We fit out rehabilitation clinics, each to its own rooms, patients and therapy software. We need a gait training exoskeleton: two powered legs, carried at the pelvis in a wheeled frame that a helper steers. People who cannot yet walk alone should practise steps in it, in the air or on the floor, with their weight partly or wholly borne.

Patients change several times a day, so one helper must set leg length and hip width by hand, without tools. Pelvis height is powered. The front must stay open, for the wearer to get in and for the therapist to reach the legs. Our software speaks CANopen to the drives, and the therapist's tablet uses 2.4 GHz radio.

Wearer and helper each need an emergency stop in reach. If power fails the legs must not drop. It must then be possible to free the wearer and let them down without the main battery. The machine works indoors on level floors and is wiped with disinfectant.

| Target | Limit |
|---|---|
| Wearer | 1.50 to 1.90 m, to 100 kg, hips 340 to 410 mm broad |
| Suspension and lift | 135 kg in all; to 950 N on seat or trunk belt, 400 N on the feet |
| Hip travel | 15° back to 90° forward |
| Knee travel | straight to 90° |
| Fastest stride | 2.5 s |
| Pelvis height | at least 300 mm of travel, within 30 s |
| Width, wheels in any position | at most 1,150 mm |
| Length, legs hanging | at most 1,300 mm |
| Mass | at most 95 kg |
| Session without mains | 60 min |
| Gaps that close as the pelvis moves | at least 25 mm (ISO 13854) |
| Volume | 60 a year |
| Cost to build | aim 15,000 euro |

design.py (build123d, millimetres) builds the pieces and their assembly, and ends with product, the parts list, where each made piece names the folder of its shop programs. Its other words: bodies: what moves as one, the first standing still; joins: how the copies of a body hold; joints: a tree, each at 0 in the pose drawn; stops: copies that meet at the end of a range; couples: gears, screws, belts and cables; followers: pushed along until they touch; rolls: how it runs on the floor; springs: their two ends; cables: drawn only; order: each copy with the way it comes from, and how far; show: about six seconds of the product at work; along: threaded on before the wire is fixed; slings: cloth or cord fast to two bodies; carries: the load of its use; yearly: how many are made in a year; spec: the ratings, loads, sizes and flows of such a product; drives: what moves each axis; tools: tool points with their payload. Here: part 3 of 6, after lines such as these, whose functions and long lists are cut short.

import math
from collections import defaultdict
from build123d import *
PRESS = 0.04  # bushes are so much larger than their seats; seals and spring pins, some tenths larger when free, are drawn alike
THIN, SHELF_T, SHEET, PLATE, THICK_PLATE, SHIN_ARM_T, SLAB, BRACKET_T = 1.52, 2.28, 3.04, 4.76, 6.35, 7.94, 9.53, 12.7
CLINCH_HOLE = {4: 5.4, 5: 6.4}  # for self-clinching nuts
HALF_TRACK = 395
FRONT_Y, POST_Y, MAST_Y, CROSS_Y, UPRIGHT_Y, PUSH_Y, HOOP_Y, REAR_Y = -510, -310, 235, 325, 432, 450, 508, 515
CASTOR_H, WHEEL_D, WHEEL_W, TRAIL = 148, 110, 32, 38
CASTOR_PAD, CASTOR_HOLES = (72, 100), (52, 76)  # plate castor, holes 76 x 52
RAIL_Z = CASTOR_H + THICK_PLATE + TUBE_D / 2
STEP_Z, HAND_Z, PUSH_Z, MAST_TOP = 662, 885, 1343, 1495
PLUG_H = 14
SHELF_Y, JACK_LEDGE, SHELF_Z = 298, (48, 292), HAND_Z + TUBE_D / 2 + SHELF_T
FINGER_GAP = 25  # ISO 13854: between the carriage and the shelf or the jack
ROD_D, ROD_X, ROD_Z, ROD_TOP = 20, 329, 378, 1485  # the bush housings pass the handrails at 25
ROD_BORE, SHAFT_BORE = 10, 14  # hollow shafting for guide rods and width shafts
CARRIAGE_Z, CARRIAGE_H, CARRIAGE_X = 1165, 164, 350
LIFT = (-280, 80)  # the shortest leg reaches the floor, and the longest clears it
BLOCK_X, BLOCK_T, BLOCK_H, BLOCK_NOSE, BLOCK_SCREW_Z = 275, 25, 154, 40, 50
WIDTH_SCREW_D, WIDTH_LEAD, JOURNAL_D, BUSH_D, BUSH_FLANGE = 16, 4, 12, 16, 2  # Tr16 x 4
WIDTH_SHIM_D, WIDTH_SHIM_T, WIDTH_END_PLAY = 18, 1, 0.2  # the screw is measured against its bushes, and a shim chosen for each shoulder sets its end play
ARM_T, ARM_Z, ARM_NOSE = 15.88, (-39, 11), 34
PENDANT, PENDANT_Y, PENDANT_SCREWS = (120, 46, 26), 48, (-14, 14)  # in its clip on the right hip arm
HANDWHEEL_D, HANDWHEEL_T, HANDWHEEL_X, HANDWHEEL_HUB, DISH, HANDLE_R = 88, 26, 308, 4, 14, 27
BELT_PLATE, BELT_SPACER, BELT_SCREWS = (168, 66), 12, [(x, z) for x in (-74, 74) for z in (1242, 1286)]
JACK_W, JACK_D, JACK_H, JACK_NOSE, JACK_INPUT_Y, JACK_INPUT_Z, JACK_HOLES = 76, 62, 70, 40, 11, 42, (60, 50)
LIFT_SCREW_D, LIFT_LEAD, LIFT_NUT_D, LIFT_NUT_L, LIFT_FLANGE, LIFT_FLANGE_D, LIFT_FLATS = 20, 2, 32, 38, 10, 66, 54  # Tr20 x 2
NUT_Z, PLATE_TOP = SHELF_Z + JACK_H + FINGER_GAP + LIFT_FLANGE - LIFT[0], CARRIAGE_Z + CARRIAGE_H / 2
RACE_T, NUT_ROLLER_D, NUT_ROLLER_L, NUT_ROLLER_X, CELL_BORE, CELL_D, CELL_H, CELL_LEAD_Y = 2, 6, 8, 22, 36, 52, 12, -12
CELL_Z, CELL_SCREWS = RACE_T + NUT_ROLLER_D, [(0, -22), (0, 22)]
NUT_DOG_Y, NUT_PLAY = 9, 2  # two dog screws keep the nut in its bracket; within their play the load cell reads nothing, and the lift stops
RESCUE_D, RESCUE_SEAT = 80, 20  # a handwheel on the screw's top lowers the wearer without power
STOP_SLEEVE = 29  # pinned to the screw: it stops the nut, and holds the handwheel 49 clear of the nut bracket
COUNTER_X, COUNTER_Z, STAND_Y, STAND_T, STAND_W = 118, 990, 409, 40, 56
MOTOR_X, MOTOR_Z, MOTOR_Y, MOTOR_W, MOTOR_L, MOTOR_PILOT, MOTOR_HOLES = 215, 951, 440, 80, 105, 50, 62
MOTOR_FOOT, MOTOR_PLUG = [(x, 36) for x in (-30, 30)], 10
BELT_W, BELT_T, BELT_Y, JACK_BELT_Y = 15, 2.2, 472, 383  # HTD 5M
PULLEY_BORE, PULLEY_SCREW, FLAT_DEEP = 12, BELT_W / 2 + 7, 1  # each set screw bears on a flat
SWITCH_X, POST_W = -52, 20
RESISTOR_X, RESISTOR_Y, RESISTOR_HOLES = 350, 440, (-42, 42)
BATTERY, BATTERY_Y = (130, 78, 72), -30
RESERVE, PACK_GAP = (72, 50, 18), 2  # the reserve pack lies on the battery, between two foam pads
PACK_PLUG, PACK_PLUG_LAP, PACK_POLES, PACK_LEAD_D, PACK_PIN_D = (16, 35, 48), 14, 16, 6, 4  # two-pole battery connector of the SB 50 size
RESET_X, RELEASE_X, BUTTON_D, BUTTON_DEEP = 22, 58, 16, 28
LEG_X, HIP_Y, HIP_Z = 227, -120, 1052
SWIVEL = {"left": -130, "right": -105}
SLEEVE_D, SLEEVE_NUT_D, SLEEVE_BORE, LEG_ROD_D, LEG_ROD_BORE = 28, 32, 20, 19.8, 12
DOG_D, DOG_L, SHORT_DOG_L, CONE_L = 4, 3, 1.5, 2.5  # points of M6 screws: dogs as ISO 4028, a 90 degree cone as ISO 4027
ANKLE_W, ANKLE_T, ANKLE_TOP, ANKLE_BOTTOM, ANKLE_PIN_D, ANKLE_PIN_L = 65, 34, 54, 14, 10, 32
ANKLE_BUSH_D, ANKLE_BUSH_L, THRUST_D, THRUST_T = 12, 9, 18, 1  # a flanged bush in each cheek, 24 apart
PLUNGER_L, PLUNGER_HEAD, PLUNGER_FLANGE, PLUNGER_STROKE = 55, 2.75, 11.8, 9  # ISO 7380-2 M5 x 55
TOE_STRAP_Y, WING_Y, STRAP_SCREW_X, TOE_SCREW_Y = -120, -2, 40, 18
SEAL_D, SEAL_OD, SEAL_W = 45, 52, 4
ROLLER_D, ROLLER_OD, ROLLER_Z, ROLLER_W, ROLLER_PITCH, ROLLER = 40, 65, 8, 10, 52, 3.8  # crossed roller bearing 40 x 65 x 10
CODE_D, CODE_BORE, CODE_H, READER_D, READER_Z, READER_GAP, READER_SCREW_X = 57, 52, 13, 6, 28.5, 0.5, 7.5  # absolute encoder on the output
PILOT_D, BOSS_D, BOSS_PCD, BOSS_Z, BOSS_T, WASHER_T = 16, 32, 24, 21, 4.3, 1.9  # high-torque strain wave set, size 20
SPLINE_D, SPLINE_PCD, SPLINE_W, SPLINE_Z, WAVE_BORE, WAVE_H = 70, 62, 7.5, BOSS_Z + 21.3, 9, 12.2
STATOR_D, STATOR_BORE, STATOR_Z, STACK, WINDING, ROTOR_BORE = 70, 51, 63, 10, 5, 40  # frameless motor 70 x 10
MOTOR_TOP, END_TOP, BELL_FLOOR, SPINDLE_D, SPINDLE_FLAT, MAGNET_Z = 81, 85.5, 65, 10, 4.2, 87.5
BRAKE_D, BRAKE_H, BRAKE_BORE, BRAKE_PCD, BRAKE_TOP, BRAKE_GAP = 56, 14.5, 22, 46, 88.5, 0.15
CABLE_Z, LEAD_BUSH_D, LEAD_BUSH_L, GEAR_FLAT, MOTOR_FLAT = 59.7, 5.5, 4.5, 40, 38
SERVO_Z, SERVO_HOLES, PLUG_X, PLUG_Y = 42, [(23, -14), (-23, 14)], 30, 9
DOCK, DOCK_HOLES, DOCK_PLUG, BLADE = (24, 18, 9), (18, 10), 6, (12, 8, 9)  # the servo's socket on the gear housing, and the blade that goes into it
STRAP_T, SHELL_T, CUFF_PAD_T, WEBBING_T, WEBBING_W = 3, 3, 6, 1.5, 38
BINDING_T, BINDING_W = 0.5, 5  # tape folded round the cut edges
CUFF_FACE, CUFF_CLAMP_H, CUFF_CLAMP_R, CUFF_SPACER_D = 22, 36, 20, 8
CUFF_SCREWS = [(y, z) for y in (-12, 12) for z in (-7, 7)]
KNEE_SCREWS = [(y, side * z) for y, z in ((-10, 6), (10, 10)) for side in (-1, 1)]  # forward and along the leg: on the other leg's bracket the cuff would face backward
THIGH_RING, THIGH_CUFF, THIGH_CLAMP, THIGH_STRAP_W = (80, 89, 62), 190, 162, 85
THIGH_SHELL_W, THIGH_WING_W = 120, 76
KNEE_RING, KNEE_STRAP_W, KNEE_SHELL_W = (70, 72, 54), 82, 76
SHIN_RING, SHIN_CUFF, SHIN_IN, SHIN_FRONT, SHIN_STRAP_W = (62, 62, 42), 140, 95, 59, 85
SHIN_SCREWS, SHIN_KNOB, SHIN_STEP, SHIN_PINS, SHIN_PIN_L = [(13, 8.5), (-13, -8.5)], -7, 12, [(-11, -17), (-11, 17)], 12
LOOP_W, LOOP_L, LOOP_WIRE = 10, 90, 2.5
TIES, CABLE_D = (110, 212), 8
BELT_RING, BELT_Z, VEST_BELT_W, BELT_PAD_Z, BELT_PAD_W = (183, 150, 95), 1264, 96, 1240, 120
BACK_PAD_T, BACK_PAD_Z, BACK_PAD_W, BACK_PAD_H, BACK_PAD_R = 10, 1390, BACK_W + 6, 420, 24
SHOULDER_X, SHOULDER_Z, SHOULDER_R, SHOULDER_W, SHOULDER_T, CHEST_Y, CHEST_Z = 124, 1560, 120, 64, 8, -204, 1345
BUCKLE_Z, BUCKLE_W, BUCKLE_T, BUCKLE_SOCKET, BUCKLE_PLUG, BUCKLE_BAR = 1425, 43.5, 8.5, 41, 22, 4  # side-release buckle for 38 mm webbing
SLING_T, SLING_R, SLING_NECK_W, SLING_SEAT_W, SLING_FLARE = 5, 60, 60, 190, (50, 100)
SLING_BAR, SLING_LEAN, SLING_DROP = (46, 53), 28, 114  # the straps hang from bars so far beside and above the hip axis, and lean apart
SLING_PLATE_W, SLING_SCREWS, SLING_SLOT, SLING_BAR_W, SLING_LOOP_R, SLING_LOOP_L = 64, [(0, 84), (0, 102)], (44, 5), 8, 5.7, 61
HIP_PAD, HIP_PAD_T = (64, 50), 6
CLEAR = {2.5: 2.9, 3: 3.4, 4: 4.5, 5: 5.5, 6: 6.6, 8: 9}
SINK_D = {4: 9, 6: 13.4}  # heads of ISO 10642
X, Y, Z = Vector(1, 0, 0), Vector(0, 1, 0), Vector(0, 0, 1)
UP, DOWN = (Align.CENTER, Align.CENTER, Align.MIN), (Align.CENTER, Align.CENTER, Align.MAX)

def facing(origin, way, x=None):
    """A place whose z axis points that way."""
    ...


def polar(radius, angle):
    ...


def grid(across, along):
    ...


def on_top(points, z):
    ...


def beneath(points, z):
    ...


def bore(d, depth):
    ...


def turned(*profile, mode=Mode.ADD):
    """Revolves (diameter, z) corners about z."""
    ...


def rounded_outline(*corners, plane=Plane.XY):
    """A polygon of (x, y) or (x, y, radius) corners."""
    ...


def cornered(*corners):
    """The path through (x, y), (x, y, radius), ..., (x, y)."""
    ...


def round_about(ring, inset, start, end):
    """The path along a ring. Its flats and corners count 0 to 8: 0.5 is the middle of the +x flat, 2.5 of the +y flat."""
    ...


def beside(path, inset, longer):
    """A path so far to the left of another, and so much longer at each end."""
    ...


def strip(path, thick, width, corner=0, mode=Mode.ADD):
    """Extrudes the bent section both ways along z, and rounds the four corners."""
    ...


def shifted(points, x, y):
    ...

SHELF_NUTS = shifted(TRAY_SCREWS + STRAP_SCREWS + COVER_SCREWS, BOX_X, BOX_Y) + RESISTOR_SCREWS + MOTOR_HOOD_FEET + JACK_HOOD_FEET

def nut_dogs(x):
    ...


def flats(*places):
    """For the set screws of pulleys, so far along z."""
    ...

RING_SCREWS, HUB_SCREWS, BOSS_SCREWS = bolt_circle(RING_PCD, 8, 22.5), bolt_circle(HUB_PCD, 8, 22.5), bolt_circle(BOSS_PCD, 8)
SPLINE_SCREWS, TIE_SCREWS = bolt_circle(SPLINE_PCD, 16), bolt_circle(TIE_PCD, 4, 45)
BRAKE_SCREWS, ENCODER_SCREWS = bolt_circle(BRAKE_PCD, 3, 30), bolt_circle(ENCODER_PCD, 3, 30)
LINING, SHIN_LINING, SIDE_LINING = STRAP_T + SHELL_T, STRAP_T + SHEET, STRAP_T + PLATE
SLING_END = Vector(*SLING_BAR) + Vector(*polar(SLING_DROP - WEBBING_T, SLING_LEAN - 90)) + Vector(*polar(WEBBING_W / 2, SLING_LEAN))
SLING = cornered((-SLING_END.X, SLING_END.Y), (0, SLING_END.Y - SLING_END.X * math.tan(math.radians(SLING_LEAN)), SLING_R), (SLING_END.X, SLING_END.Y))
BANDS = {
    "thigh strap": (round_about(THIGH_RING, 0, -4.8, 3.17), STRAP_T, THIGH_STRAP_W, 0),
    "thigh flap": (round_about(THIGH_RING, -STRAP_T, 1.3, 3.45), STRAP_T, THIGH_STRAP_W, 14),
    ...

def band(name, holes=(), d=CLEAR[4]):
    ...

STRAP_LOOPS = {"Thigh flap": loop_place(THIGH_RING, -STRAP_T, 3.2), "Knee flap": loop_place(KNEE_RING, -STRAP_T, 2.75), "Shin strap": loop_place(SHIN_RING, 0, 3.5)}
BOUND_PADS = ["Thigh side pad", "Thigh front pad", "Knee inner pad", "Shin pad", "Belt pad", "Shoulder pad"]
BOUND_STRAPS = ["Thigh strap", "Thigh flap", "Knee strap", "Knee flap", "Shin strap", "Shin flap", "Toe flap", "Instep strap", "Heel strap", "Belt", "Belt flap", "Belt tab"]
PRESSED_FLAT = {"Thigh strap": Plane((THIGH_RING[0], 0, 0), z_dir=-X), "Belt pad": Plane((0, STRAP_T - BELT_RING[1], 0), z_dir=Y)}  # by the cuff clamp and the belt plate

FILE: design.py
def make_binding(name):
    """Round the edge of a pad or strap. Under a strap its inner leg is left out"""
    path, thick, width, corner = BANDS[name.lower()]
    with BuildPart() as tape:
        strip(beside(path, -BINDING_T, BINDING_T), thick + BINDING_T * (1 + (name in BOUND_PADS)), width + 2 * BINDING_T, corner and corner + BINDING_T)
        strip(path, thick + BINDING_T * (name in BOUND_STRAPS), width, corner, Mode.SUBTRACT)
        strip(beside(path, -2 * BINDING_T, -BINDING_W), thick + 4 * BINDING_T, width - 2 * BINDING_W, corner and corner - BINDING_W, Mode.SUBTRACT)
        if name in PRESSED_FLAT:
            split(bisect_by=PRESSED_FLAT[name])
        if name in STRAP_LOOPS:
            add(STRAP_LOOPS[name] * make_strap_loop(), mode=Mode.SUBTRACT)
    return tape.part


def edge_length(name):
    path, _, width, _ = BANDS[name.lower()]
    return 2 * (width + sum(size * math.radians(abs(turn)) if turn else size for size, turn in path[2]))


BINDINGS = {**{name: edge_length(name) for name in BOUND_PADS + BOUND_STRAPS}, "Back pad": 2 * (BACK_PAD_W + BACK_PAD_H)}
THIGH_HOLES = [facing((THIGH_RING[0], y, z + side * (THIGH_CUFF - THIGH_CLAMP)), X) for y, z in CUFF_SCREWS for side in (-1, 1)]
KNEE_HOLES = [facing((KNEE_RING[0], y, z), X) for y, z in KNEE_SCREWS]
SHIN_HOLES = [facing((x, SHIN_RING[1], z), Y) for x, z in SHIN_SCREWS]


def make_thigh_strap():
    return band("thigh strap", THIGH_HOLES, CUFF_SPACER_D + 0.2)


def make_thigh_flap():
    return band("thigh flap")


def make_thigh_side_shell():
    """Wide on the outer side, where it is bent most, and narrower behind the thigh."""
    with BuildPart() as shell:
        strip(round_about(THIGH_RING, STRAP_T, -0.7, 1.2), PLATE, THIGH_SHELL_W, 20)
        strip(round_about(THIGH_RING, STRAP_T, -2.4, 0.5), *BANDS["thigh side shell"][1:])
        with Locations(THIGH_HOLES):
            bore(CLEAR[4], 2 * LINING)
    return shell.part


def make_thigh_side_pad():
    return band("thigh side pad")


def make_thigh_front_shell():
    return band("thigh front shell")


def make_thigh_front_pad():
    return band("thigh front pad")


def make_knee_strap():
    return band("knee strap", KNEE_HOLES, CUFF_SPACER_D + 0.2)


def make_knee_flap():
    return band("knee flap")


def make_knee_shell():
    """Beside and in front of the knee. Behind the knee there is only the strap."""
    return band("knee shell", KNEE_HOLES)


def make_knee_side_pad():
    return band("knee side pad")


def make_knee_inner_pad():
    return band("knee inner pad")


def make_shin_strap():
    return band("shin strap", SHIN_HOLES, CUFF_SPACER_D + 0.2)


def make_shin_flap():
    return band("shin flap")


def make_shin_shell():
    return band("shin shell", SHIN_HOLES)


def make_shin_pad():
    return band("shin pad")


def make_toe_strap():
    return band("toe strap", [facing((STRAP_SCREW_X, STRAP_T, z), Y) for z in (-TOE_SCREW_Y, TOE_SCREW_Y)])


def make_toe_flap():
    return band("toe flap")


def make_ankle_wing():
    return band("ankle wing", [facing((STRAP_SCREW_X, STRAP_T, 0), Y)])


def make_heel_strap():
    return band("heel strap")


def make_instep_strap():
    return band("instep strap")


def make_belt():
    return band("belt", [facing((x, -BELT_RING[1], BELT_Z - z), -Y) for x, z in BELT_SCREWS], 10.2)


def make_belt_pad():
    return band("belt pad", [facing((x, -BELT_RING[1], BELT_PAD_Z - z), -Y) for x, z in BELT_SCREWS], 11)


def make_belt_flap():
    return band("belt flap")


def make_shoulder_pad():
    return band("shoulder pad")


def make_shoulder_webbing():
    return band("shoulder webbing")


def make_buckle_tab():
    return band("buckle tab")


def make_keeper():
    return band("keeper")


def make_belt_tab():
    return band("belt tab")


def make_pad_loop():
    return band("pad loop")


def make_seat_sling():
    """x points rearward and y up. It is narrow between the legs, and wide under the seat bones."""
    rear = Plane(SLING_END, x_dir=(*polar(1, SLING_LEAN + 180), 0), z_dir=(*polar(1, SLING_LEAN + 90), 0))
    half = [(0, SLING_SEAT_W / 2, 10), (SLING_FLARE[0], SLING_SEAT_W / 2, 30), (SLING_FLARE[1], SLING_NECK_W / 2)]
    with BuildPart() as sling:
        strip(SLING, SLING_T, SLING_NECK_W)
        extrude(rounded_outline(*half, *[(x, -y, *radius) for x, y, *radius in reversed(half)], plane=rear), SLING_T, dir=rear.z_dir)
    return sling.part


def make_groin_strap():
    return band("groin strap")


def make_seat_strap():
    return band("seat strap")


def make_sling_loop():
    return band("sling loop")


def make_sling_plate():
    """About the hip axis, with y up and z = 0 on the hip arm. With 950 N on the sling a groin strap pulls 460 N, and bends its bar with 70 MPa."""
    top, (length, width) = CARRIAGE_Z + ARM_Z[1] - HIP_Z, SLING_SLOT
    bars = [Location((side * SLING_BAR[0], SLING_BAR[1], 0), (0, 0, side * SLING_LEAN)) for side in (1, -1)]
    low, end = -SLING_BAR_W / 2, length / 2 + 6
    ear = [(*tuple((bars[0] * Pos(x, y)).position)[:2], radius) for x, y, radius in ((-end, low, 5), (end, low, 5), (end, width + 9, 8))]
    half = [*ear, (SLING_PLATE_W / 2, top - 30, 10), (SLING_PLATE_W / 2, top, 10)]
    with BuildPart() as plate:
        extrude(rounded_outline(*half, *[(-x, y, radius) for x, y, radius in reversed(half)]), PLATE, dir=Z)
        with BuildSketch():
            with Locations([bar * Pos(0, (SLING_BAR_W + width) / 2) for bar in bars]):
                SlotOverall(length, width)
        extrude(amount=PLATE, mode=Mode.SUBTRACT)
        with Locations(on_top(SLING_SCREWS, PLATE)):
            CounterSinkHole(CLEAR[6] / 2, SINK_D[6] / 2, PLATE + 1, 90)
    return plate.part


RIB_X, RIB_Y, RIB_END = BELT_RING[0] + WEBBING_T, CHEST_Y - 2 * WEBBING_T, -85
LEFT_RIB = cornered((SHOULDER_X - WEBBING_W / 2, RIB_Y), (RIB_X, RIB_Y, 40), (RIB_X, RIB_END))
RIGHT_RIB = cornered((-RIB_X, RIB_END), (-RIB_X, RIB_Y, 40), (WEBBING_W / 2 - SHOULDER_X, RIB_Y))


def make_left_side_webbing():
    """Runs from the shoulder pad's end round the ribs and down to the belt; z = 0 at the pad's end."""
    with BuildPart() as webbing:
        strip(LEFT_RIB, WEBBING_T, 260)
        extrude(rounded_outline((RIB_Y - 1, WEBBING_W - 4), (RIB_Y - 1, -4), (RIB_Y + 48, -4, 16), (RIB_END, -88), (RIB_END, -30), (RIB_Y + 66, WEBBING_W - 4, 54), plane=Plane.YZ), 300, both=True, mode=Mode.INTERSECT)
    return webbing.part


def make_right_side_webbing():
    with BuildPart() as webbing:
        add(mirror(make_left_side_webbing(), Plane.YZ, mode=Mode.PRIVATE))
    return webbing.part


def make_back_pad():
    with BuildPart() as pad:
        with BuildSketch():
            RectangleRounded(BACK_PAD_W, BACK_PAD_H, BACK_PAD_R)
        extrude(amount=BACK_PAD_T)
        with Locations(shifted(BELT_SCREWS, 0, -BACK_PAD_Z)):
            Hole(10.2 / 2)
    return pad.part


def make_back_pad_binding():
    with BuildPart() as tape:
        for grow, over, mode in ((BINDING_T, BINDING_T, Mode.ADD), (0, 0, Mode.SUBTRACT), (-BINDING_W, BINDING_T, Mode.SUBTRACT)):
            with BuildSketch():
                RectangleRounded(BACK_PAD_W + 2 * grow, BACK_PAD_H + 2 * grow, BACK_PAD_R + grow)
            extrude(amount=BACK_PAD_T + over, mode=mode)
    return tape.part


def make_hip_pad():
    with BuildPart() as pad:
        with BuildSketch():
            RectangleRounded(*HIP_PAD, 10)
        extrude(amount=HIP_PAD_T)
    return pad.part


def make_belt_loop():
    with BuildPart() as loop:
        Box(26, VEST_BELT_W + 36, WEBBING_T, align=UP)
    return loop.part


# ---------------------------------------------------------------- bought parts
def hex_socket(across, z, depth):
    with BuildSketch(Plane.XY.offset(z)) as socket:
        RegularPolygon(across / 2, 6, major_radius=False)
    extrude(socket.sketch, -depth, mode=Mode.SUBTRACT)


CAP_HEAD = {2.5: (4.5, 2), 3: (5.5, 2.5), 4: (7, 3), 5: (8.5, 4), 6: (10, 5), 8: (13, 6)}  # ISO 4762: head, key
BUTTON_HEAD = {2.5: (4.7, 1.4, 1.5), 3: (5.7, 1.65, 2), 4: (7.6, 2.2, 2.5), 5: (9.5, 2.75, 3)}  # ISO 7380: head, height, key
PAN_HEAD = {2.9: (5.5, 2.4), 3.5: (6.6, 2.9)}


def shank(d, length):
    return [(0, -length), (0.8 * d, -length), (d, 0.1 * d - length), (d, 0)]


def cone_shank(length):
    return [(0, -length), (6 - 2 * CONE_L, -length), (6, CONE_L - length), (6, 0)]


def make_cap_screw(d, length):
    head, key = CAP_HEAD[d]
    with BuildPart() as screw:
        turned(*shank(d, length), (head, 0), (head, d), (0, d))
        hex_socket(key, d, d / 2)
    return screw.part


def make_button_screw(d, length):
    head, high, key = BUTTON_HEAD[d]
    with BuildPart() as screw:
        turned(*shank(d, length), (head, 0), (head, 0.25 * high), (0.8 * head, 0.7 * high), (0.45 * head, high), (0, high))
        hex_socket(key, high, high / 2)
    return screw.part


def make_countersunk_screw(d, length, key):
    with BuildPart() as screw:
        turned(*shank(d, length)[:3], (d, (d - SINK_D[d]) / 2), (SINK_D[d], 0), (0, 0))
        hex_socket(key, 0, 0.6 * key)
    return screw.part


def make_plunger():
    with BuildPart() as screw:
        turned(*shank(5, PLUNGER_L), (PLUNGER_FLANGE, 0), (PLUNGER_FLANGE, 0.9), (8.8, 0.9), (7.2, 2), (4.2, PLUNGER_HEAD), (0, PLUNGER_HEAD))
        hex_socket(3, PLUNGER_HEAD, 1.4)
    return screw.part


def make_dog_screw(length, dog):  # ISO 4028 M6
    with BuildPart() as screw:
        turned((0, -length), (DOG_D - 0.4, -length), (DOG_D, 0.2 - length), (DOG_D, dog - length), (5, dog - length), (6, dog + 0.5 - length), (6, 0), (0, 0))
        hex_socket(3, 0, 3)
    return screw.part


def make_tapping_screw(d, length):
    head, high = PAN_HEAD[d]
    with BuildPart() as screw:
        turned((0, -length), (0.2 * d, -length), (d, 0.8 * d - length), (d, 0), (head, 0), (head, 0.6 * high), (0.68 * head, high), (0, high))
        with Locations((0, 0, high), Location((0, 0, high), (0, 0, 90))):
            Box(0.55 * head, 0.8, high / 2, align=DOWN, mode=Mode.SUBTRACT)
    return screw.part


def make_set_screw(d, length):
    with BuildPart() as screw:
        turned(*shank(d, length), (0, 0))
        hex_socket(d / 2, 0, d / 2)
    return screw.part


def make_hexagon_bolt():  # ISO 4017 M6 x 10
    with BuildPart() as bolt:
        turned(*shank(6, 10), (0, 0))
        with BuildSketch():
            RegularPolygon(5, 6, major_radius=False)
        extrude(amount=4)
    return bolt.part


def make_wing_screw():  # DIN 316 M6 x 12, with a cone point
    with BuildPart() as screw:
        turned(*cone_shank(12), (13, 0), (11, 8), (0, 8))
        extrude(rounded_outline((-4, 1), (4, 1), (17, 8, 3), (13, 18, 3), (3, 7), (-3, 7), (-13, 18, 3), (-17, 8, 3), plane=Plane.XZ), 1.6, both=True)
    return screw.part


def make_star_knob():  # DIN 6336, 32 across, M6 x 20, with a cone point
    with BuildPart() as knob:
        with BuildSketch(Plane.XY.offset(9)):
            Circle(16)
            with PolarLocations(18, 7):
                Circle(4.5, mode=Mode.SUBTRACT)
        extrude(amount=11)
        turned((0, 9), (24, 9), (33, 13), (33, 17), (26, 20), (0, 20), mode=Mode.INTERSECT)
        turned(*cone_shank(20), (14, 0), (14, 9), (0, 9))
    return knob.part


def make_knurled_knob():  # 20 across, M5 x 14
    with BuildPart() as knob:
        turned(*shank(5, 14), (12, 0), (12, 6), (20, 7), (20, 15), (17, 17), (0, 17))
    return knob.part


def make_crank_handle():  # M5 stud
    with BuildPart() as handle:
        turned(*shank(5, 10), (11, 0), (13, 14), (12, 21), (8, 23), (0, 23))
    return handle.part


def make_rod_plug():
    """z points out of the rod's lower end."""
    with BuildPart() as plug:
        turned((0, -10), (ROD_BORE - 1, -10), (ROD_BORE + PRESS, -9), (ROD_BORE + PRESS, 0), (ROD_D - 1, 0), (ROD_D - 3, 2), (0, 2))
    return plug.part


def make_ring(inside, outside, length):
    """A plain bush, bearing ring, spacer, washer or, without a bore, a pin."""
    with BuildPart() as ring:
        Cylinder(outside / 2, length, align=UP)
        if inside:
            Hole(inside / 2)
    return ring.part


def make_dowel(d, length):
    with BuildPart() as dowel:
        Cylinder(d / 2, length, align=UP)
        chamfer(dowel.edges().filter_by(GeomType.CIRCLE), 0.1 * d)
    return dowel.part


def make_clinch_nut(d, body):
    """Its shank goes down into the sheet."""
    with BuildPart() as nut:
        turned((d, -0.9), (CLINCH_HOLE[d], -0.9), (CLINCH_HOLE[d], 0), (body, 0), (body, 2), (d, 2))
    return nut.part


def make_lock_nut():  # ISO 7040 M5
    with BuildPart() as nut:
        with BuildSketch():
            RegularPolygon(8 / 2, 6, major_radius=False)
        extrude(amount=4.7)
        turned((0, 4.7), (7.5, 4.7), (6.4, 6.2), (0, 6.2))
        Hole(5 / 2)
    return nut.part


def make_inner_ring(inside, outside, width):
    return make_ring(inside, inside + 0.32 * (outside - inside), width)


def make_outer_ring(inside, outside, width):
    with BuildPart() as ring:
        shield, race = inside + 0.34 * (outside - inside), inside + 0.7 * (outside - inside)
        turned((outside, 0), (outside, width), (race, width), (race, width - 0.3), (shield, width - 0.3), (shield, 0.3), (race, 0.3), (race, 0))
    return ring.part


TRACK, ROLLER_MIDDLE = ROLLER * 0.707, ROLLER_W / 2

def make_output_bearing_outer_ring():
    """The V is the rollers' track, and the ring is split at its middle."""
    inside = ROLLER_PITCH + 0.5
    with BuildPart() as ring:
        turned((inside, 0), (ROLLER_OD, 0), (ROLLER_OD, ROLLER_W), (inside, ROLLER_W), (inside, ROLLER_MIDDLE + TRACK), (inside + 2 * TRACK, ROLLER_MIDDLE), (inside, ROLLER_MIDDLE - TRACK))
        chamfer(ring.edges().filter_by(GeomType.CIRCLE).group_by(SortBy.RADIUS)[-1], 0.5)
        turned(*[(ROLLER_OD + d, ROLLER_MIDDLE + z) for d, z in ((-0.8, -0.2), (0.8, -0.2), (0.8, 0.2), (-0.8, 0.2))], mode=Mode.SUBTRACT)
    return ring.part


def make_output_bearing_inner_ring():
    """The row of crossed rollers is drawn as one ridge."""
    outside, low, high = ROLLER_PITCH - 0.5, ROLLER_MIDDLE - TRACK, ROLLER_MIDDLE + TRACK
    with BuildPart() as ring:
        turned((ROLLER_D, 0), (outside, 0), (outside, low), (ROLLER_PITCH, low), (ROLLER_PITCH + 2 * TRACK, ROLLER_MIDDLE), (ROLLER_PITCH, high), (outside, high), (outside, ROLLER_W), (ROLLER_D, ROLLER_W))
        chamfer(ring.edges().filter_by(GeomType.CIRCLE).group_by(SortBy.RADIUS)[0], 0.5)
    return ring.part


def make_lip_seal():
    with BuildPart() as seal:
        turned((SEAL_OD + PRESS, 0), (SEAL_OD + PRESS, SEAL_W), (SEAL_OD - 2, SEAL_W), (SEAL_OD - 2, 1.2), (SEAL_D + 2.5, 1.2), (SEAL_D + 1.6, 3.4), (SEAL_D, 3.4), (SEAL_D, 2.6), (SEAL_D + 1, 0))
    return seal.part


def make_flanged_bush():
    with BuildPart() as bush:
        turned((JOURNAL_D + 0.05, -BUSH_FLANGE), (22, -BUSH_FLANGE), (22, 0), (BUSH_D + PRESS, 0), (BUSH_D + PRESS, 20), (JOURNAL_D + 0.05, 20))
    return bush.part


def make_ankle_bush():
    with BuildPart() as bush:
        inside, end = ANKLE_PIN_D + 0.04, ANKLE_BUSH_L - THRUST_T
        turned((inside, -THRUST_T), (THRUST_D, -THRUST_T), (THRUST_D, 0), (ANKLE_BUSH_D + PRESS, 0), (ANKLE_BUSH_D + PRESS, end), (inside, end))
    return bush.part


def make_key(width, length):
    with BuildPart() as key:
        with BuildSketch():
            SlotOverall(length, width)
        extrude(amount=width)
    return key.part


def make_circular_spline():
    with BuildPart() as spline:
        Cylinder(SPLINE_D / 2, SPLINE_W, align=UP)
        chamfer(spline.edges().filter_by(GeomType.CIRCLE), 0.7)
        Hole(25.45)
        with Locations(SPLINE_SCREWS):
            Hole(3.5 / 2)
    return spline.part


def make_flexspline():
    low = BOSS_Z - SPLINE_Z
    with BuildPart() as cup:
        turned((PILOT_D, low), (BOSS_D, low), (BOSS_D, low + 0.3), (45.6, low + 0.3), (49.8, low + 2.4), (49.8, -0.6), (50.4, 0), (50.4, SPLINE_W), (48.6, SPLINE_W), (48.6, low + 2.7), (45, low + 0.9), (BOSS_D, low + 0.9), (BOSS_D, low + BOSS_T), (PILOT_D, low + BOSS_T))
        with Locations(BOSS_SCREWS):
            Hole(CLEAR[5] / 2)
    return cup.part


def make_wave_generator():
    with BuildPart() as plug:
        turned((WAVE_BORE, 0), (48.3, 0), (48.3, 7.2), (44.5, 7.2), (44.5, 4), (38.8, 4), (38.8, 7.2), (20.9, 7.2), (20.9, WAVE_H), (WAVE_BORE, WAVE_H))
        with Locations((0, WAVE_BORE / 2 + 1.4, 0)):
            Box(3, 3, 3 * WAVE_H, align=(Align.CENTER, Align.MAX, Align.CENTER), mode=Mode.SUBTRACT)
    return plug.part


def make_stator():
    rim, throat = STATOR_D - 4, STATOR_BORE + 2
    with BuildPart() as stator:
        turned((STATOR_BORE, 0), (throat, 0), (throat, 1 - WINDING), (throat + 2, -WINDING), (rim - 2, -WINDING), (rim, 1 - WINDING), (rim, 0), (STATOR_D, 0), (STATOR_D, STACK), (rim, STACK),
               (rim, STACK + WINDING - 1), (rim - 2, STACK + WINDING), (throat + 2, STACK + WINDING), (throat, STACK + WINDING - 1), (throat, STACK), (STATOR_BORE, STACK))
    return stator.part


LINING_Z, BRAKE_HUB = (1.5 - BRAKE_H, 3.5 - BRAKE_H), STATOR_Z + STACK - BRAKE_TOP


def make_brake_body():
    """Hangs under z = 0: coil, armature and cover plate."""
    low, high = LINING_Z
    with BuildPart() as body:
        turned((BRAKE_BORE, 0), (BRAKE_D, 0), (BRAKE_D, 5 - BRAKE_H), (50, 5 - BRAKE_H), (50, -BRAKE_H), (BRAKE_BORE, -BRAKE_H), (BRAKE_BORE, low), (45, low), (45, high), (BRAKE_BORE, high))
        with Locations(BRAKE_SCREWS):
            bore(2.5, 5)
    return body.part


def make_brake_disc():
    """The lined disc floats on the splines of its hub; the two are drawn as one."""
    low, high = LINING_Z[0] + BRAKE_GAP, LINING_Z[1] - BRAKE_GAP
    with BuildPart() as disc:
        turned((0, BRAKE_HUB), (18, BRAKE_HUB), (18, low), (44, low), (44, high), (18, high), (18, BRAKE_HUB + 8), (0, BRAKE_HUB + 8))
        with BuildSketch():
            Circle(SPINDLE_D / 2 + 0.02)
            with Locations((0, SPINDLE_FLAT + 0.02)):
                Rectangle(SPINDLE_D, SPINDLE_D, align=(Align.CENTER, Align.MIN), mode=Mode.SUBTRACT)
        extrude(amount=BRAKE_HUB, mode=Mode.SUBTRACT)
    return disc.part


def make_code_ring():
    with BuildPart() as ring:
        turned((SEAL_D + 0.05, 0), (CODE_D, 0), (CODE_D, CODE_H), (CODE_BORE, CODE_H), (CODE_BORE, 1.7), (SEAL_D + 0.05, 1.7))
    return ring.part


def make_read_head():
    """Its lug lies on z = 0."""
    with BuildPart() as head:
        Cylinder(READER_D / 2 - 0.03, GEAR_FLAT - CODE_D / 2 - READER_GAP, align=DOWN)
        with BuildSketch():
            with Locations((READER_SCREW_X / 2, 0)):
                SlotCenterToCenter(READER_SCREW_X, READER_D + 0.6)
        extrude(amount=2)
        with Locations((READER_SCREW_X, 0)):
            Hole(CLEAR[2.5] / 2)
    return head.part


def make_servo_socket():
    """With the keyed plugs of the phases toward +x, and of the brake and the two encoders toward -x."""
    length, _, high = DOCK
    with BuildPart() as socket:
        Box(*DOCK, align=UP)
        with Locations((length / 2, 0, high / 2)):
            Box(2 * DOCK_PLUG, 13, 6)
        with Locations([(-length / 2, y, high / 2) for y in (-6, 0, 6)]):
            Box(2 * DOCK_PLUG, 5, 4)
        with Locations((0, 0, high)):
            Box(BLADE[0] + 0.2, BLADE[1] + 0.2, 6.5, align=DOWN, mode=Mode.SUBTRACT)
        with Locations(on_top(grid(*DOCK_HOLES), high)):
            bore(4.9, high - 2)
            bore(CLEAR[2.5], high)
    return socket.part


def make_servo_drive():
    """Lies on z = 0, with its blade downward and its two bus plugs toward +x."""
    with BuildPart() as servo:
        Box(*BLADE, align=DOWN)
        Box(56, 38, 3, align=UP)
        Box(38, 38, 16, align=UP)
        with Locations((0, 0, 16)):
            with GridLocations(1, 5, 1, 7):
                Box(38, 2.6, 3, align=DOWN, mode=Mode.SUBTRACT)
        with Locations([facing((PLUG_X, y, PLUG_Y), X) for y in (-6, 6)]):
            Cylinder(5, PLUG_X - 18, align=DOWN)
        with Locations([(x, -z) for x, z in SERVO_HOLES]):
            Hole(3.2 / 2)
    return servo.part


def make_cable_tie():
    def loop(grow):
        with BuildSketch() as outline:
            Circle(SLEEVE_D / 2 + grow)
            with Locations((SLEEVE_D / 2 + CABLE_D / 2 + 1, 0)):
                Circle(CABLE_D / 2 + 0.5 + grow)
            make_hull()
        return outline.sketch

    with BuildPart() as tie:
        extrude(loop(1.5), 10, both=True)
        extrude(loop(0), 10, both=True, mode=Mode.SUBTRACT)
    return tie.part


def make_strap_loop():
    with BuildPart() as loop:
        with BuildSketch():
            RectangleRounded(LOOP_W + LOOP_WIRE, LOOP_L + LOOP_WIRE, 1.5 * LOOP_WIRE)
            RectangleRounded(LOOP_W - LOOP_WIRE, LOOP_L - LOOP_WIRE, 0.5 * LOOP_WIRE, mode=Mode.SUBTRACT)
        extrude(amount=2)
        fillet(loop.edges().group_by(Axis.Z)[-1], 1)
    return loop.part


def make_p_clip():
    """The cable lies along y, 12 beside the screw."""
    with BuildPart() as clip:
        Box(14, 12, 1.5, align=UP)
        with Locations(facing((12, 0, 6), Y)):
            Cylinder(6, 12)
        with Locations((9, 0, 0)):
            Box(6, 12, 1.5, align=UP)
        with Locations(facing((12, 0, 6), Y)):
            Hole(4.5)
        Hole(CLEAR[4] / 2)
    return clip.part


def buckle_half(end, *slots):
    """From the seam toward +x or -x, with its strap slots."""
    with BuildSketch() as outline:
        with Locations((end / 2, 0)):
            RectangleRounded(abs(end), BUCKLE_W, 2)
        with Locations([(x, 0) for x in slots]):
            Rectangle(BUCKLE_BAR, WEBBING_W + 1, mode=Mode.SUBTRACT)
    extrude(outline.sketch, BUCKLE_T)


def buckle_bar(x, low, high):
    """Thins a bar, to leave room for the strap."""
    for z, way in ((low, DOWN), (high, UP)):
        with Locations((x, 0, z)):
            Box(BUCKLE_BAR + 1, WEBBING_W + 1, BUCKLE_T, align=way, mode=Mode.SUBTRACT)


def make_buckle():
    """The socket."""
    with BuildPart() as socket:
        buckle_half(-BUCKLE_SOCKET, -35)
        buckle_bar(-39, 1.5, 6.5)
        with Locations((-15, 0, BUCKLE_T / 2)):
            Box(30, 36.5, BUCKLE_T - 3, mode=Mode.SUBTRACT)
            with Locations([(-3, side * (BUCKLE_W / 2 + 5)) for side in (-1, 1)]):  # bays where fingers reach the prongs
                Cylinder(11.5, 2 * BUCKLE_T, mode=Mode.SUBTRACT)
    return socket.part


def make_buckle_plug():
    with BuildPart() as plug:
        buckle_half(BUCKLE_PLUG, 8, 16)
        buckle_bar(12, 1.5, 6.5)
        buckle_bar(20, 3.2, 7.5)
        for side in (-1, 1):
            extrude(rounded_outline(*[(x, side * y) for x, y in ((1, 14), (1, 18), (-10.5, 18), (-10.5, 21.5), (-18, 20.5), (-29, 11), (-29, 8), (-18, 14))], plane=Plane.XY.offset(1.7)), BUCKLE_T - 3.4, dir=Z)
    return plug.part


AXLE_Z, CASTOR_T, FORK_HALF = WHEEL_D / 2 - CASTOR_H, 3, 20


def castor_plate():
    with BuildSketch() as plate:
        RectangleRounded(68, 95, 7)
        with Locations(grid(*CASTOR_HOLES)):
            Circle(3.5, mode=Mode.SUBTRACT)
    extrude(plate.sketch, -CASTOR_T)


def castor_legs(trail, *outline):
    for side in (-1, 1):
        extrude(rounded_outline(*outline, plane=Plane.YZ.offset(side * FORK_HALF)), CASTOR_T, dir=side * X)
    with Locations(facing((0, trail, AXLE_Z), X)):
        Cylinder(5, 2 * FORK_HALF + 16)
        with Locations((0, 0, FORK_HALF + 5), (0, 0, -FORK_HALF - 5)):
            Cylinder(8, 5)


def make_fixed_castor_bracket():
    with BuildPart() as bracket:
        castor_plate()
        castor_legs(0, (-29, -1), (-14, AXLE_Z - 14, 12), (14, AXLE_Z - 14, 12), (29, -1))
    return bracket.part


def make_swivel_castor_plate():
    with BuildPart() as plate:
        castor_plate()
        turned((0, -CASTOR_T), (52, -CASTOR_T), (60, -8), (60, -12), (0, -12))
    return plate.part


def make_swivel_castor_fork():
    """With its brake pedal."""
    with BuildPart() as fork:
        turned((0, -12.1), (60, -12.1), (60, -19), (50, -24), (0, -24))
        castor_legs(TRAIL, (-20, -20), (-20, -36, 10), (TRAIL - 6, AXLE_Z - 16, 12), (TRAIL + 16, AXLE_Z - 6, 12), (TRAIL + 2, -20))
        extrude(rounded_outline((20, -20), (68, -20), (100, -32), (106, -28), (107, -31), (100, -36), (66, -31), (20, -31), plane=Plane.YZ), FORK_HALF + 1, both=True)
    return fork.part


def make_castor_wheel():
    with BuildPart() as wheel:
        Cylinder(WHEEL_D / 2, WHEEL_W)
        fillet(wheel.edges().filter_by(GeomType.CIRCLE), 11)
        for side in (-1, 1):
            turned((78, side * WHEEL_W / 2), (74, side * (WHEEL_W / 2 - 3)), (30, side * (WHEEL_W / 2 - 3)), (30, side * WHEEL_W / 2), mode=Mode.SUBTRACT)
            turned((0, 0), (66, 0), (66, side * (WHEEL_W / 2 - 1)), (30, side * (WHEEL_W / 2 + 1)), (0, side * (WHEEL_W / 2 + 1)))  # thread guard
        Cylinder(10, 2 * FORK_HALF - 0.4)
        Hole(5.05)
    return wheel.part


SCREW_END, FLAT_AT = HANDWHEEL_X + HANDWHEEL_T - DISH, HANDWHEEL_X + 6
SCREW_SHOULDER = BLOCK_X - BUSH_FLANGE - WIDTH_SHIM_T - WIDTH_END_PLAY / 2


def make_width_screw():
    with BuildPart() as screw:
        Cylinder(WIDTH_SCREW_D / 2, 2 * SCREW_SHOULDER)
        Cylinder(JOURNAL_D / 2, 2 * SCREW_END)
        with Locations([(-JOURNAL_D / 2, 0, side * FLAT_AT) for side in (-1, 1)]):
            Box(2 * FLAT_DEEP, JOURNAL_D, 8, mode=Mode.SUBTRACT)
    return screw.part


def make_jack_housing():
    with BuildPart() as jack:
        with BuildSketch():
            RectangleRounded(JACK_W, JACK_D, 6)
        extrude(amount=JACK_H)
        with Locations(facing((0, JACK_NOSE, JACK_INPUT_Z), Y)):
            Cylinder(24, JACK_NOSE, align=DOWN)
            bore(12.1, JACK_NOSE - JACK_INPUT_Y)
        with Locations(facing((0, JACK_INPUT_Y + 10.1, JACK_INPUT_Z), Y)):
            bore(20.2, 10.2)
        with Locations((0, 0, JACK_H)):
            bore(LIFT_SCREW_D + 0.1, 60)
        with Locations(beneath(grid(*JACK_HOLES), 0)):
            bore(6, 14)
    return jack.part


def make_jack_input_shaft():
    """With its bevel gear, drawn without teeth."""
    screw = JACK_BELT_Y + PULLEY_SCREW - CROSS_Y - JACK_INPUT_Y
    with BuildPart() as shaft:
        turned((0, 0), (20, 0), (20, 10), (PULLEY_BORE, 10), (PULLEY_BORE, screw + 5), (0, screw + 5))
        flats(screw)
    return shaft.part


LIFT_SCREW_TOP = NUT_Z + LIFT_NUT_L + LIFT[1] - SHELF_Z


def make_lift_screw():
    """With the stop sleeve and the handwheel's seat on its top."""
    seat = LIFT_SCREW_TOP + STOP_SLEEVE
    with BuildPart() as screw:
        turned((0, JACK_H - 60), (LIFT_SCREW_D, JACK_H - 60), (LIFT_SCREW_D, LIFT_SCREW_TOP), (30, LIFT_SCREW_TOP), (30, seat), (PULLEY_BORE, seat), (PULLEY_BORE, seat + RESCUE_SEAT), (0, seat + RESCUE_SEAT))
        flats(seat + RESCUE_SEAT / 2)
    return screw.part


def make_lift_nut():
    """Under its flange two dogs carry the safety nut along."""
    with BuildPart() as nut:
        turned((LIFT_SCREW_D + 0.1, -LIFT_FLANGE), (LIFT_FLANGE_D, -LIFT_FLANGE), (LIFT_FLANGE_D, 0), (LIFT_NUT_D, 0), (LIFT_NUT_D, LIFT_NUT_L), (LIFT_SCREW_D + 0.1, LIFT_NUT_L))
        Box(LIFT_FLATS, 2 * LIFT_FLANGE_D, 3 * LIFT_NUT_L, mode=Mode.INTERSECT)
        with Locations(on_top([(0, -13.5), (0, 13.5)], -LIFT_FLANGE)):
            Box(6, 4, 5, align=DOWN)
        with Locations(nut_dogs(LIFT_FLATS / 2)):
            bore(DOG_D + 2 * NUT_PLAY, DOG_L + 0.5)
    return nut.part


def make_safety_nut():
    """Runs without load, and takes over if the lift nut wears through; the gap between them shows the wear."""
    with BuildPart() as nut:
        Cylinder(LIFT_NUT_D / 2, FINGER_GAP - 1, align=UP)
        Hole(LIFT_SCREW_D / 2 + 0.05)
        with Locations((0, 0, FINGER_GAP)):
            Box(6.05, 2 * LIFT_NUT_D, 6.5, align=DOWN, mode=Mode.SUBTRACT)
    return nut.part


NUT_ROLLERS = [(side * NUT_ROLLER_X, 0) for side in (-1, 1)]


def make_roller_cage():
    """Keeps the two rollers in line, and gives as they roll."""
    with BuildPart() as cage:
        with BuildSketch():
            RectangleRounded(LIFT_FLATS + 0.4, LIFT_FLATS, 14)
            Circle(LIFT_NUT_D / 2, mode=Mode.SUBTRACT)
            with Locations(NUT_ROLLERS):
                Rectangle(NUT_ROLLER_L, NUT_ROLLER_D, mode=Mode.SUBTRACT)
        extrude(amount=NUT_ROLLER_D - 1)
    return cage.part


def make_load_cell():
    with BuildPart() as cell:
        add(make_ring(CELL_BORE, CELL_D, CELL_H))
        with Locations(on_top(CELL_SCREWS, CELL_H)):
            bore(4, 7)
    return cell.part


def make_rescue_wheel():
    """A disc handwheel, with its handle folded away."""
    with BuildPart() as wheel:
        turned((PULLEY_BORE, 0), (26, 0), (26, 20), (RESCUE_D - 4, 22), (RESCUE_D, 25), (RESCUE_D, 33), (RESCUE_D - 4, 36), (RESCUE_D - 14, 36), (RESCUE_D - 18, 26), (PULLEY_BORE, 26))
        with Locations(facing((0, 16, 31), X)):
            Cylinder(6, 52)
        with Locations(facing((0, 13, RESCUE_SEAT / 2), Y)):
            bore(5, 13)
    return wheel.part


def make_lift_motor():
    """Its face is z = 0; the servo drive is built into its far end."""
    with BuildPart() as motor:
        with BuildSketch() as body:
            Rectangle(MOTOR_W, MOTOR_W)
            chamfer(body.vertices(), 8)
        extrude(amount=-MOTOR_L)
        Cylinder(MOTOR_PILOT / 2, 2.5, align=UP)
        with Locations((0, 0, -MOTOR_L)):  # the plug
            Cylinder(8, MOTOR_PLUG, align=DOWN)
        with Locations((0, 0, 2.5)):
            bore(12.1, 30)
        with Locations(grid(MOTOR_HOLES, MOTOR_HOLES)):
            bore(5, 12)
    return motor.part


def make_lift_motor_shaft():
    with BuildPart() as shaft:
        turned((0, -27.5), (PULLEY_BORE, -27.5), (PULLEY_BORE, BELT_Y + 10 - MOTOR_Y), (0, BELT_Y + 10 - MOTOR_Y))
        flats(BELT_Y - PULLEY_SCREW - MOTOR_Y)
    return shaft.part


def pulley_d(teeth):
    return round(teeth * 5 / math.pi - 1.14, 1)


def make_pulley(teeth, flange=7):
    """HTD 5M, drawn without its teeth, about the belt's middle; the hub with its set screw points to -z."""
    d, half = pulley_d(teeth), BELT_W / 2 + 0.5
    with BuildPart() as pulley:
        turned((12, -half - 11), (24, -half - 11), (24, -half - 1.5), (d, -half - 1.5), (d, half + 1.5), (12, half + 1.5))
        for side in (-1, 1) if flange else ():
            turned((d - 1, side * half), (d + flange, side * half), (d + flange, side * (half + 1.5)), (d - 1, side * (half + 1.5)))
        if teeth > 60:
            for side in (-1, 1):
                turned((34, side * (half + 1.5)), (d - 16, side * (half + 1.5)), (d - 20, side * 3), (38, side * 3), mode=Mode.SUBTRACT)
        with Locations(facing((0, 12, -PULLEY_SCREW), Y)):
            bore(5, 12)
    return pulley.part


def make_belt_round(teeth, other, span):
    """Round a pulley at the origin and another so far along x."""
    def loop(grow):
        a, b = pulley_d(teeth) / 2 + grow, pulley_d(other) / 2 + grow
        x, y = polar(1, math.degrees(math.acos((a - b) / span)))
        with BuildSketch() as outline:
            with BuildLine():
                ThreePointArc((a * x, a * y), (-a, 0), (a * x, -a * y))
                Line((a * x, -a * y), (span + b * x, -b * y))
                ThreePointArc((span + b * x, -b * y), (span + b, 0), (span + b * x, b * y))
                Line((span + b * x, b * y), (a * x, a * y))
            make_face()
        return outline.sketch

    with BuildPart() as belt:
        extrude(loop(BELT_T), BELT_W / 2, both=True)
        extrude(loop(0), BELT_W / 2, both=True, mode=Mode.SUBTRACT)
    return belt.part


SWITCH_L = 26


def make_proximity_switch():
    """M8, with its front nut on z = 0."""
    with BuildPart() as switch:
        turned((0, -SWITCH_L), (8, -SWITCH_L), (8, 0), (14, 0), (14, 4), (8, 4), (8, 15), (0, 15))
    return switch.part


def make_hexagon_nut(d, across, high):
    with BuildPart() as nut:
        with BuildSketch():
            RegularPolygon(across / 2, 6, major_radius=False)
        extrude(amount=high)
        Hole(d / 2)
    return nut.part


def make_brake_resistor():
    with BuildPart() as resistor:
        Box(40, 96, 2, align=UP)
        Box(40, 72, 40, align=UP)
        with Locations((0, 0, 40)):
            with GridLocations(7, 1, 5, 1):
                Box(3, 72, 4, align=DOWN, mode=Mode.SUBTRACT)
        with Locations([(0, y) for y in RESISTOR_HOLES]):
            Hole(CLEAR[4] / 2)
    return resistor.part


def make_battery(size=BATTERY):
    with BuildPart() as battery:
        Box(*size, align=UP)
        fillet(battery.edges(), 3)
    return battery.part


def make_battery_pad():
    with BuildPart() as pad:
        Box(RESERVE[0] - 6, 30, 3, align=UP)
    return pad.part


def make_battery_connector():
    """Socket and plug are alike: their hoods lap one way round only, and hide the contacts."""
    thick, wide, long = PACK_PLUG
    with BuildPart() as half:
        Box(*PACK_PLUG, align=UP)
        fillet(half.edges().filter_by(Axis.Z), 2)
        with Locations((0, 0, long)):
            Box(thick, wide, PACK_PLUG_LAP, align=(Align.MIN, Align.CENTER, Align.MAX), mode=Mode.SUBTRACT)
    return half.part


def panel_switch(head):
    """Its collar sits on z = 0."""
    turned((0, -BUTTON_DEEP), (BUTTON_D, -BUTTON_DEEP), (BUTTON_D, 0), (20, 0), (20, 5), (15, 5), (15, head), (0, head))


def make_reset_button():
    with BuildPart() as button:
        panel_switch(8)
    return button.part


def make_release_switch():
    with BuildPart() as switch:
        panel_switch(9)
        Box(4, 14, 20, align=UP)
    return switch.part


def make_gland():
    with BuildPart() as gland:
        turned((8.4, -8), (16, -8), (16, 0), (21, 0), (21, 3.5), (15.2, 3.5), (15.2, 5.5), (21.2, 5.5), (21.2, 19), (15.2, 25), (8.4, 25))
    return gland.part


def make_stop_button():
    """Its collar sits on z = 0."""
    with BuildPart() as button:
        turned((0, -47), (22, -47), (22, 0), (29.5, 0), (29.5, 11), (18, 11), (18, 20), (40, 20), (40, 32), (30, 39), (0, 39))
    return button.part


def make_pendant():
    """Lies on z = 0 with its cord toward +x: stop button, keys for walk, speed, up and down, and next to the cord a release key for each leg."""
    length, width, high = PENDANT
    with BuildPart() as pendant:
        Box(*PENDANT, align=UP)
        fillet(pendant.edges().filter_by(Axis.Z), 10)
        with Locations((width / 2 - length / 2, 0, high)):
            Cylinder(9, 9, align=UP)
            with Locations((0, 0, 9)):
                Cylinder(15, 9, align=UP)
        with Locations((23, 0, high)):
            with GridLocations(22, 19, 3, 2):
                Cylinder(6.5, 2, align=UP)
    return pendant.part


def make_pendant_clip():
    """Its jaws spring onto the pendant, which lies 4 over the clip's foot."""
    _, width, high = PENDANT
    with BuildPart() as clip:
        Box(24, width + 5, high + 4, align=UP)
        with Locations((0, 0, 4)):
            Box(24, width - PRESS, high, align=UP, mode=Mode.SUBTRACT)
        with Locations([(0, y, 4) for y in PENDANT_SCREWS]):
            bore(8.5, 2.5)
            bore(CLEAR[4], 4)
    return clip.part


def make_antenna():
    with BuildPart() as antenna:
        turned((0, -9), (8, -9), (8, 0), (28, 0), (27, 9), (20, 14), (0, 14))
    return antenna.part


def make_rocker_switch():
    with BuildPart() as switch:
        Box(19, 12.7, 11, align=DOWN)
        Box(7.8, 4.8, 17.1, align=DOWN)
        Box(21, 15, 2, align=UP)
        Box(16.6, 10, 4, align=UP)
    return switch.part


def make_charge_socket():
    with BuildPart() as socket:
        turned((0, -13), (6.5, -13), (6.5, -8), (8, -8), (8, 0), (10, 0), (10, 2), (5.6, 2), (5.6, -7), (0, -7))
    return socket.part


# ---------------------------------------------------------------- where each copy sits, what it moves with, and when it goes in
places, bodies = defaultdict(list), defaultdict(list)
order, joins, joints, stops, couples, followers, springs, drives, tools, leads = ([] for _ in range(10))


def point(at, *local):
    return list((at * Pos(*local)).position)


def along(at, way):
    return list((at * Pos(way)).position - at.position)


def place(piece, at, body):
    places[piece].append(at)
    bodies[body].append(f"{piece}-{len(places[piece])}")
    return bodies[body][-1]


def step(steps, copies, way, travel):
    steps.append({"put": copies, "from": list(way), "travel": travel} if steps else {"put": copies})


def fit(steps, piece, at, body="frame", way=None, travel=60):
    """Puts in one copy, or a list of them; they come along their own z unless a way is given."""
    many = at if isinstance(at, list) else [at]
    copies = [place(piece, a, body) for a in many]
    step(steps, copies, way or along(many[0], Z), travel)
    return copies if isinstance(at, list) else copies[0]


def fit_group(steps, name, group, way, travel):
    order.append({"group": name, "steps": group})
    step(steps, ["@" + name], way, travel)


def fit_unit(steps, parts, way, travel=60):
    """Puts in the (piece, place, body) parts of one bought unit together."""
    copies = [place(*part) for part in parts]
    step(steps, copies, way, travel)
    return copies


def within(at, locations):
    return [at * location for location in locations]


def join(how, copy, *others):
    joins.extend([copy, other, how] for other in others)


def joint(name, kind, on, moves, at, axis, **more):
    joints.append({"name": name, "type": kind, "on": on, "moves": moves, "at": list(at), "axis": list(axis), **more})


def lead(d, finish, *through):
    """A cable through (body, frame, point, direction) stations."""
    leads.append({"d": d, "finish": finish, "through": [[body, point(at, *p), along(at, Vector(way).normalized())] for body, at, p, way in through]})


SIDES = {"left": 1, "right": -1}
WORLD = Location()


def lay_frame():
    """MIG-welded and then powder coated. Gives the two masts."""
    masts, uprights = [], []
    for name, side in SIDES.items():
        x, steps = side * HALF_TRACK, []
        rail = fit(steps, "Base rail", facing((x, FRONT_Y, RAIL_Z), Y))
        for y, way in ((FRONT_Y + SHEET, -Y), (REAR_Y - SHEET, Y)):
            join("weld", rail, fit(steps, "Rail cap", facing((x, y, RAIL_Z), way)))
        join("weld", rail, *fit(steps, "Castor pad", [Pos(x, y, CASTOR_H) for y in CASTOR_Y], way=-Z))
        masts.append(fit(steps, "Mast", facing((x, MAST_Y, RAIL_Z), Z, side * X)))
        join("weld", masts[-1], rail, fit(steps, "Mast plug", Pos(x, MAST_Y, MAST_TOP - PLUG_H)))
        join("weld", fit(steps, "Handrail", Pos(x, POST_Y, RAIL_Z)), rail, masts[-1])
        uprights.append(fit(steps, "Rear upright", Pos(x, UPRIGHT_Y, RAIL_Z)))
        join("weld", uprights[-1], rail)
        if side > 0:
            order.extend(steps)
            middle = []
            hoop = fit(middle, "Rear hoop", Pos(0, MAST_Y, HAND_Z))
            cross = fit(middle, "Cross tube", facing((-HALF_TRACK, CROSS_Y, HAND_Z), X, -Z), way=-Y, travel=130)
            order.extend([{"group": "rear hoop", "steps": middle}, {"put": ["@rear hoop"], "path": [[0, 20, 0], [0, 0, 100]]}])
        else:
            order.extend([{"group": "right side frame", "steps": steps}, {"put": ["@right side frame"], "path": [[0, -20, 0], [0, 0, -30], [-60, 0, 0]]}])
    join("weld", hoop, cross, *masts, *uprights)
    join("weld", fit(order, "Push bar", Pos(0, MAST_Y, PUSH_Z), way=Y), *masts)
    steps = []
    shelf = fit(steps, "Shelf", Pos(0, 0, SHELF_Z - SHELF_T))
    join("press", shelf, *fit(steps, "Clinch nut M4", beneath(SHELF_NUTS, SHELF_Z - SHELF_T)))
    fit_group(order, "shelf", steps, Z, 60)
    join("weld", shelf, hoop, cross)
    join("weld", fit(order, "Switch post", Pos(SWITCH_X - POST_W / 2, CROSS_Y, SHELF_Z)), shelf, cross)
    return masts


CASTOR_Y = (FRONT_Y + CASTOR_PAD[1] / 2, REAR_Y - CASTOR_PAD[1] / 2)
wheels = []


def lay_castors():
    for name, side in SIDES.items():
        front, rear = (Pos(side * HALF_TRACK, y, CASTOR_H) for y in CASTOR_Y)
        turn = rear * Rot(0, 0, SWIVEL[name])
        axles = front * facing((0, 0, AXLE_Z), X), turn * facing((0, TRAIL, AXLE_Z), X)
        fork, front_wheel, rear_wheel = f"{name} castor fork", f"{name} front wheel", f"{name} rear wheel"
        fixed = fit_unit(order, [("Fixed castor bracket", front, "frame"), ("Fixed castor wheel", axles[0], front_wheel)], -Z)
        swivel = fit_unit(order, [("Swivel castor plate", rear, "frame"), ("Swivel castor fork", turn, fork), ("Swivel castor wheel", axles[1], rear_wheel)], -Z)
        for at in (front, rear):
            fit(order, "Serrated washer M6", within(at, beneath(grid(*CASTOR_HOLES), -CASTOR_T)), travel=5)
            fit(order, "Hexagon bolt M6x10", within(at, beneath(grid(*CASTOR_HOLES), -CASTOR_T - 0.7)), travel=11)
        joint(f"{name} swivel", "hinge", "frame", fork, rear.position, Z)
        joint(front_wheel, "hinge", "frame", front_wheel, axles[0].position, X)
        joint(rear_wheel, "hinge", fork, rear_wheel, axles[1].position, along(turn, X))
        wheels.extend([[front_wheel, fixed[1]], [rear_wheel, swivel[2]]])


def fit_pulley(piece, at, body):
    """It slides on from the free end of its shaft."""
    pulley = fit(order, piece, at, body, way=-Y if body == "countershaft" and at.position.Y < STAND_Y else Y, travel=30)
    fit(order, "Set screw M5x6", at * facing((0, PULLEY_BORE / 2 - FLAT_DEEP + 6, -PULLEY_SCREW), Y), body, travel=20)
    return pulley


NUT = Pos(0, CROSS_Y, NUT_Z)
